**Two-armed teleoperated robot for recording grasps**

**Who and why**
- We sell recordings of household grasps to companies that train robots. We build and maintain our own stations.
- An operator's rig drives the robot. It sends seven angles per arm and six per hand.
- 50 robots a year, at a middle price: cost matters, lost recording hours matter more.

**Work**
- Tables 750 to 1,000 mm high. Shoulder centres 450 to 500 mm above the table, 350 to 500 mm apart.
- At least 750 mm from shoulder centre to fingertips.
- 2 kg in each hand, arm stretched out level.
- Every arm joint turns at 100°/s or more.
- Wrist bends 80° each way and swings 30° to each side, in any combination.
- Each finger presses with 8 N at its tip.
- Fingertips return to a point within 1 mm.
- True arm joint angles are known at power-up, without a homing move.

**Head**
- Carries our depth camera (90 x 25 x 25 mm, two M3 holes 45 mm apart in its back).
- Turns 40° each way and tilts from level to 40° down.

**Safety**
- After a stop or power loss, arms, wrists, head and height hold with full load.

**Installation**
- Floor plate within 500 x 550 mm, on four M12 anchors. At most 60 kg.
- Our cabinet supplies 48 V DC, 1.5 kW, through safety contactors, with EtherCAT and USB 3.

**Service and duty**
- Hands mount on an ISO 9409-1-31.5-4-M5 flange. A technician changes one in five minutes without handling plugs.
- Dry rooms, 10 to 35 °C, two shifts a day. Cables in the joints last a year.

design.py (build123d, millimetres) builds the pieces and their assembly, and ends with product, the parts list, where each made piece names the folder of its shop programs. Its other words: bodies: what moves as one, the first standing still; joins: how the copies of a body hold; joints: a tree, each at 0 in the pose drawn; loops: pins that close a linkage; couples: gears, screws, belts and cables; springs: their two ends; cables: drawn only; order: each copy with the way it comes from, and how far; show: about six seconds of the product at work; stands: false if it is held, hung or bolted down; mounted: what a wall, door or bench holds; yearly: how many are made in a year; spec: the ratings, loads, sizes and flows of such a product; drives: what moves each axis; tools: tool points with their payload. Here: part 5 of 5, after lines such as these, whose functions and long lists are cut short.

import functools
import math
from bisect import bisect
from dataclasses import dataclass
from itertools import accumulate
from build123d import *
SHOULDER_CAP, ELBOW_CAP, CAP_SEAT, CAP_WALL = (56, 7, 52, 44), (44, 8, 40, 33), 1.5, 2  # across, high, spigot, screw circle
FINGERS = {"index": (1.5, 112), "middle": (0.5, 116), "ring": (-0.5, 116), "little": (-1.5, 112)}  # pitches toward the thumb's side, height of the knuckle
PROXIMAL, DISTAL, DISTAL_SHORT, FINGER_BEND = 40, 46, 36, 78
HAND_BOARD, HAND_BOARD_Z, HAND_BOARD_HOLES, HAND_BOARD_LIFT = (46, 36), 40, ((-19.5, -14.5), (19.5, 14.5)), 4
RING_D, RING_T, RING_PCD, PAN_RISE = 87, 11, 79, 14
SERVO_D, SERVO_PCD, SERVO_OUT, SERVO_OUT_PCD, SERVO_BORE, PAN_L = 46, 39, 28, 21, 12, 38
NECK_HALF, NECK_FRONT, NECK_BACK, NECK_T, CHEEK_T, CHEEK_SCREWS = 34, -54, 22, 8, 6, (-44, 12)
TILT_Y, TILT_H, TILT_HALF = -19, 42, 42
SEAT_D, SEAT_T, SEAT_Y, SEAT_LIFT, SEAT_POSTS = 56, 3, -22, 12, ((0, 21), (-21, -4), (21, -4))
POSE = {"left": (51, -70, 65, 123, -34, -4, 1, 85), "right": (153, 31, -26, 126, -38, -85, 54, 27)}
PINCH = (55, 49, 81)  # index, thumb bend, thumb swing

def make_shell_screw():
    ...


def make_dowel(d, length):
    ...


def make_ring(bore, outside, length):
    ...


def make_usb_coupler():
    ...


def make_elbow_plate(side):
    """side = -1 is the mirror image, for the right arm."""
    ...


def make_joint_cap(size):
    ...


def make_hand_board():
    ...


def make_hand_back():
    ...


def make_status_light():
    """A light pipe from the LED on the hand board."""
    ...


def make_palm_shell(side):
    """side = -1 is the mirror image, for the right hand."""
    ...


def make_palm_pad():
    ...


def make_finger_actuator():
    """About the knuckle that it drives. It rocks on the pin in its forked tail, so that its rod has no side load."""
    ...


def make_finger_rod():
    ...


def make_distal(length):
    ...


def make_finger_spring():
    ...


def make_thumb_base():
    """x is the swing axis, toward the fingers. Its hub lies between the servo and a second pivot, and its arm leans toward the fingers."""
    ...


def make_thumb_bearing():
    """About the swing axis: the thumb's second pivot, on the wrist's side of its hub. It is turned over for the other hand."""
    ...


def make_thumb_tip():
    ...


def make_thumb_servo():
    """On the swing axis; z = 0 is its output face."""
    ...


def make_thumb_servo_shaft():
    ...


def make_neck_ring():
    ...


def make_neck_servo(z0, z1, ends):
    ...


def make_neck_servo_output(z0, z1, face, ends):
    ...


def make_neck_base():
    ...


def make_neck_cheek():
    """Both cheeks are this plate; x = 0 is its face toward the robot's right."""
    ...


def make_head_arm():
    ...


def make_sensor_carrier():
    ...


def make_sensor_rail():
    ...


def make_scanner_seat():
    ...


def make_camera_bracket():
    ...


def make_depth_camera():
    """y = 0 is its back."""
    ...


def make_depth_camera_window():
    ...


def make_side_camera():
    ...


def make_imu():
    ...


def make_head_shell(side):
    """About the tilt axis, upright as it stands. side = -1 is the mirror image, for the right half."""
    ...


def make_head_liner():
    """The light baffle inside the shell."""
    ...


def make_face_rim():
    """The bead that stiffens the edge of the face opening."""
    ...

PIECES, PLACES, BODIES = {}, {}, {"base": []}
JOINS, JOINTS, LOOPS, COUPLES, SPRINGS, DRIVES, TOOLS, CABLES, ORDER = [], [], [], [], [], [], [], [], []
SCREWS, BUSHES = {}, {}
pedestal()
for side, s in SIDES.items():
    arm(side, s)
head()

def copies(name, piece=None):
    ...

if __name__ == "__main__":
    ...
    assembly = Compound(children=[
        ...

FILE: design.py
        *copies("Dowel 2x16", make_dowel(2, 16)),  # Dowel 2x16
        *copies("Finger spring", make_finger_spring()),  # Finger spring
        *copies("Finger actuator", make_finger_actuator()),  # Finger actuator
        *copies("Finger actuator rod", make_finger_rod()),  # Finger actuator rod
        *copies("Short fingertip", make_distal(DISTAL_SHORT)),  # Short fingertip
        *copies("Thumb servo", make_thumb_servo()),  # Thumb servo
        *copies("Thumb servo shaft", make_thumb_servo_shaft()),  # Thumb servo shaft
        *copies("Thumb base", make_thumb_base()),  # Thumb base
        *copies("Thumb tip", make_thumb_tip()),  # Thumb tip
        *copies("Thumb bearing", make_thumb_bearing()),  # Thumb bearing
        *copies("Dowel 4x12", make_dowel(4, 12)),  # Dowel 4x12
        *copies("Spacer 4", make_ring(2.2, 4, HAND_BOARD_LIFT)),  # Spacer 4
        *copies("Hand board", make_hand_board()),  # Hand board
        *copies("Hand back", make_hand_back()),  # Hand back
        *copies("Status light", make_status_light()),  # Status light
        *copies("Left palm shell", make_palm_shell(1)),  # Left palm shell
        *copies("Palm pad", make_palm_pad()),  # Palm pad
        *copies("Shell screw", make_shell_screw()),  # Shell screw

        *copies("Right elbow plate", make_elbow_plate(-1)),  # Right elbow plate
        *copies("Right elbow cap", make_joint_cap(ELBOW_CAP)),  # Right elbow cap
        *copies("Right palm shell", make_palm_shell(-1)),  # Right palm shell
        *copies("Neck ring", make_neck_ring()),  # Neck ring
        *copies("Pan servo", make_neck_servo(-PAN_L, 0, [0])),  # Pan servo
        *copies("Pan servo output", make_neck_servo_output(-PAN_L, PAN_RISE, 0, [PAN_RISE])),  # Pan servo output
        *copies("Neck base", make_neck_base()),  # Neck base
        *copies("Grommet 12x9x8", make_ring(*BUSHES["Grommet 12x9x8"])),  # Grommet 12x9x8
        *copies("Tilt servo", make_neck_servo(-NECK_HALF, NECK_HALF, [-NECK_HALF, NECK_HALF])),  # Tilt servo
        *copies("Tilt servo output", make_neck_servo_output(-TILT_HALF, TILT_HALF, NECK_HALF, [-TILT_HALF, TILT_HALF])),  # Tilt servo output
        *copies("Neck cheek", make_neck_cheek()),  # Neck cheek
        *copies("Sensor carrier", make_sensor_carrier()),  # Sensor carrier
        *copies("Inertial sensor", make_imu()),  # Inertial sensor
        *copies("Camera bracket", make_camera_bracket()),  # Camera bracket
        *copies("Depth camera", make_depth_camera()),  # Depth camera
        *copies("Depth camera window", make_depth_camera_window()),  # Depth camera window
        *copies("Spacer 12", make_ring(3.2, 6, SEAT_LIFT)),  # Spacer 12
        *copies("Scanner seat", make_scanner_seat()),  # Scanner seat
        *copies("Sensor rail", make_sensor_rail()),  # Sensor rail
        *copies("Side camera", make_side_camera()),  # Side camera
        *copies("Head arm", make_head_arm()),  # Head arm
        *copies("Head liner", make_head_liner()),  # Head liner
        *copies("Left head shell", make_head_shell(1)),  # Left head shell
        *copies("Right head shell", make_head_shell(-1)),  # Right head shell
        *copies("Face rim", make_face_rim()),  # Face rim
        *copies("USB coupler", make_usb_coupler()),  # USB coupler
        *copies("Button screw M2.5x5"),  # Button screw M2.5x5
        *copies("Button screw M2.5x6"),  # Button screw M2.5x6
        *copies("Button screw M3x6"),  # Button screw M3x6
        *copies("Button screw M3x8"),  # Button screw M3x8
        *copies("Button screw M3x10"),  # Button screw M3x10
        *copies("Button screw M3x12"),  # Button screw M3x12
        *copies("Button screw M4x12"),  # Button screw M4x12
        *copies("Button screw M5x14"),  # Button screw M5x14
        *copies("Button screw M6x16"),  # Button screw M6x16
        *copies("Cap screw M2x6"),  # Cap screw M2x6
        *copies("Cap screw M2x8"),  # Cap screw M2x8
        *copies("Cap screw M2x25"),  # Cap screw M2x25
        *copies("Cap screw M2.5x6"),  # Cap screw M2.5x6
        *copies("Cap screw M2.5x8"),  # Cap screw M2.5x8
        *copies("Cap screw M2.5x10"),  # Cap screw M2.5x10
        *copies("Cap screw M2.5x14"),  # Cap screw M2.5x14
        *copies("Cap screw M3x8"),  # Cap screw M3x8
        *copies("Cap screw M3x10"),  # Cap screw M3x10
        *copies("Cap screw M3x20"),  # Cap screw M3x20
        *copies("Cap screw M3x40"),  # Cap screw M3x40
        *copies("Cap screw M4x12"),  # Cap screw M4x12
        *copies("Cap screw M4x14"),  # Cap screw M4x14
        *copies("Cap screw M4x16"),  # Cap screw M4x16
        *copies("Cap screw M5x12"),  # Cap screw M5x12
        *copies("Cap screw M5x14"),  # Cap screw M5x14
        *copies("Cap screw M6x16"),  # Cap screw M6x16
        *copies("Cap screw M8x16"),  # Cap screw M8x16
        *copies("Cap screw M8x30"),  # Cap screw M8x30
        *copies("Cap screw M8x40"),  # Cap screw M8x40
        *copies("Flat screw M3x8"),  # Flat screw M3x8
        *copies("Flat screw M6x25"),  # Flat screw M6x25
        *copies("Flat screw M8x25"),  # Flat screw M8x25
        *copies("Set screw M2x10"),  # Set screw M2x10
        *copies("Set screw M2.5x16"),  # Set screw M2.5x16
        *copies("Set screw M5x8"),  # Set screw M5x8
        *copies("Set screw M5x10"),  # Set screw M5x10
    ])


def pose(side, grip, **angles):
    """grip: from 0, the open hand, to 1, where the pads of thumb and index meet."""
    fingers = {f"{side} {finger}": grip * PINCH[0] for finger in FINGERS}
    opposed = {f"{side} thumb bend": grip * PINCH[1], f"{side} thumb swing": PINCH[2] - POSE[side][7]}
    return {**fingers, **opposed, **{f"{side} {name.replace('_', ' ')}": angle for name, angle in angles.items()}}


product = {
    "name": "Dual-arm data collection robot",
    "yearly": 50,
    "pieces": PIECES,
    "bodies": BODIES,
    "joins": JOINS,
    # Each range is that of the joint alone; the controller keeps links from meeting. It narrows the wrist's side swing, each way, by the wrist's bend:
    #   bend  -105  -90  -30   0  30  45  60  80  90  105
    #   side    35   55   55  60  55  50  40  30  22   15
    "joints": JOINTS,
    "loops": LOOPS,
    "couples": COUPLES,
    "springs": SPRINGS,
    "drives": DRIVES,
    "tools": TOOLS,
    # Rails. 48 V 30 A from the cabinet's 1.5 kW supply, through two contactors, to the sockets under the power hub; the cabinet is left out.
    #   The same trunk brings EtherCAT and USB 3. A braking chopper takes what the drives feed back, and the controller holds their sum under 30 A.
    #   The two-channel stop buttons ramp the drives down and open the contactors. Without power the brakes of A1 to A4 and of the neck tilt close,
    #   a relay on each small board shorts its motor, so that a loaded wrist only sinks slowly, and lift and fingers lock themselves.
    #   48 V to each arm: 12 A with all joints at rated torque and top speed, 23 A for moments at peak. It goes with CAN from board to board, on 0.5 mm2 wires
    #   with a 5 A contact each: behind the hub's slow 20 A fuse four to a pole as far as A2 and three to A3, then one behind the 10 A fuse
    #   in a holder on that board (4.6 A, 8.6 A for moments). The wrist's connector takes 1.5 A to the hand, which is changed with the contactors open.
    #   24 V 15 A from the hub's converter, with CAN: one cable to the lift (3.8 A, 8 A to start), one to the pan servo and on to the tilt servo
    #   (2.5 A each at peak) and the head's USB hub. Lift and servos have their drivers and position sensors inside.
    #   12 V 5 A from the converter on each hand board: a three-core lead (12 V, 0 V, data) to each of five finger actuators and the thumb servo.
    #   An actuator that senses more than its 150 N backs off, and the controller stops that arm.
    #   3.3 V on every board for controller, bus and encoder chips, and 5 V for the optical one. The white cable takes the head's USB data to the hub.
    # In each module the red lead takes the board's three half bridges to the stator, by a latched plug with two contacts a phase (one in the small module),
    #   and the blue lead its brake switch to the brake.
    #   Under the board an optical chip reads the motor's code disc, and a magnetic one the output's ring, the only magnet there.
    "cables": CABLES,
    "order": ORDER,
    "show": [
        {"move": {"neck pan": 20, "neck tilt": -5, **pose("left", 0, shoulder_pitch=-49, shoulder_roll=10, arm_twist=35, elbow=-28, forearm_twist=41, wrist_bend=-13, wrist_side=-4),
                  **pose("right", 0, shoulder_pitch=12, shoulder_roll=8, arm_twist=-21, elbow=-29, forearm_twist=57, wrist_bend=56, wrist_side=-51)}, "seconds": 1.5},
        {"move": {**pose("left", 0.75), **pose("right", 1)}, "seconds": 0.8},
        {"move": {"lift": 30, "neck pan": -15, "neck tilt": -22, **pose("left", 0.75, shoulder_pitch=-62, shoulder_roll=8, arm_twist=46, elbow=-14, forearm_twist=-6, wrist_bend=10, wrist_side=15),
                  **pose("right", 1, shoulder_pitch=7, shoulder_roll=26, arm_twist=-33, elbow=-22, forearm_twist=66, wrist_bend=65, wrist_side=-67)}, "seconds": 1.6},
        {"move": {**pose("left", 0, thumb_swing=-50), **pose("right", 0, thumb_swing=0)}, "seconds": 0.7},
        {"move": {drive["joint"]: 0 for drive in DRIVES}, "seconds": 1.6},
    ],
    "stands": False,
    "mounted": ["Base plate-1"],
    "spec": {"grams": 50000, "volts": 48, "watts": 1500},
}
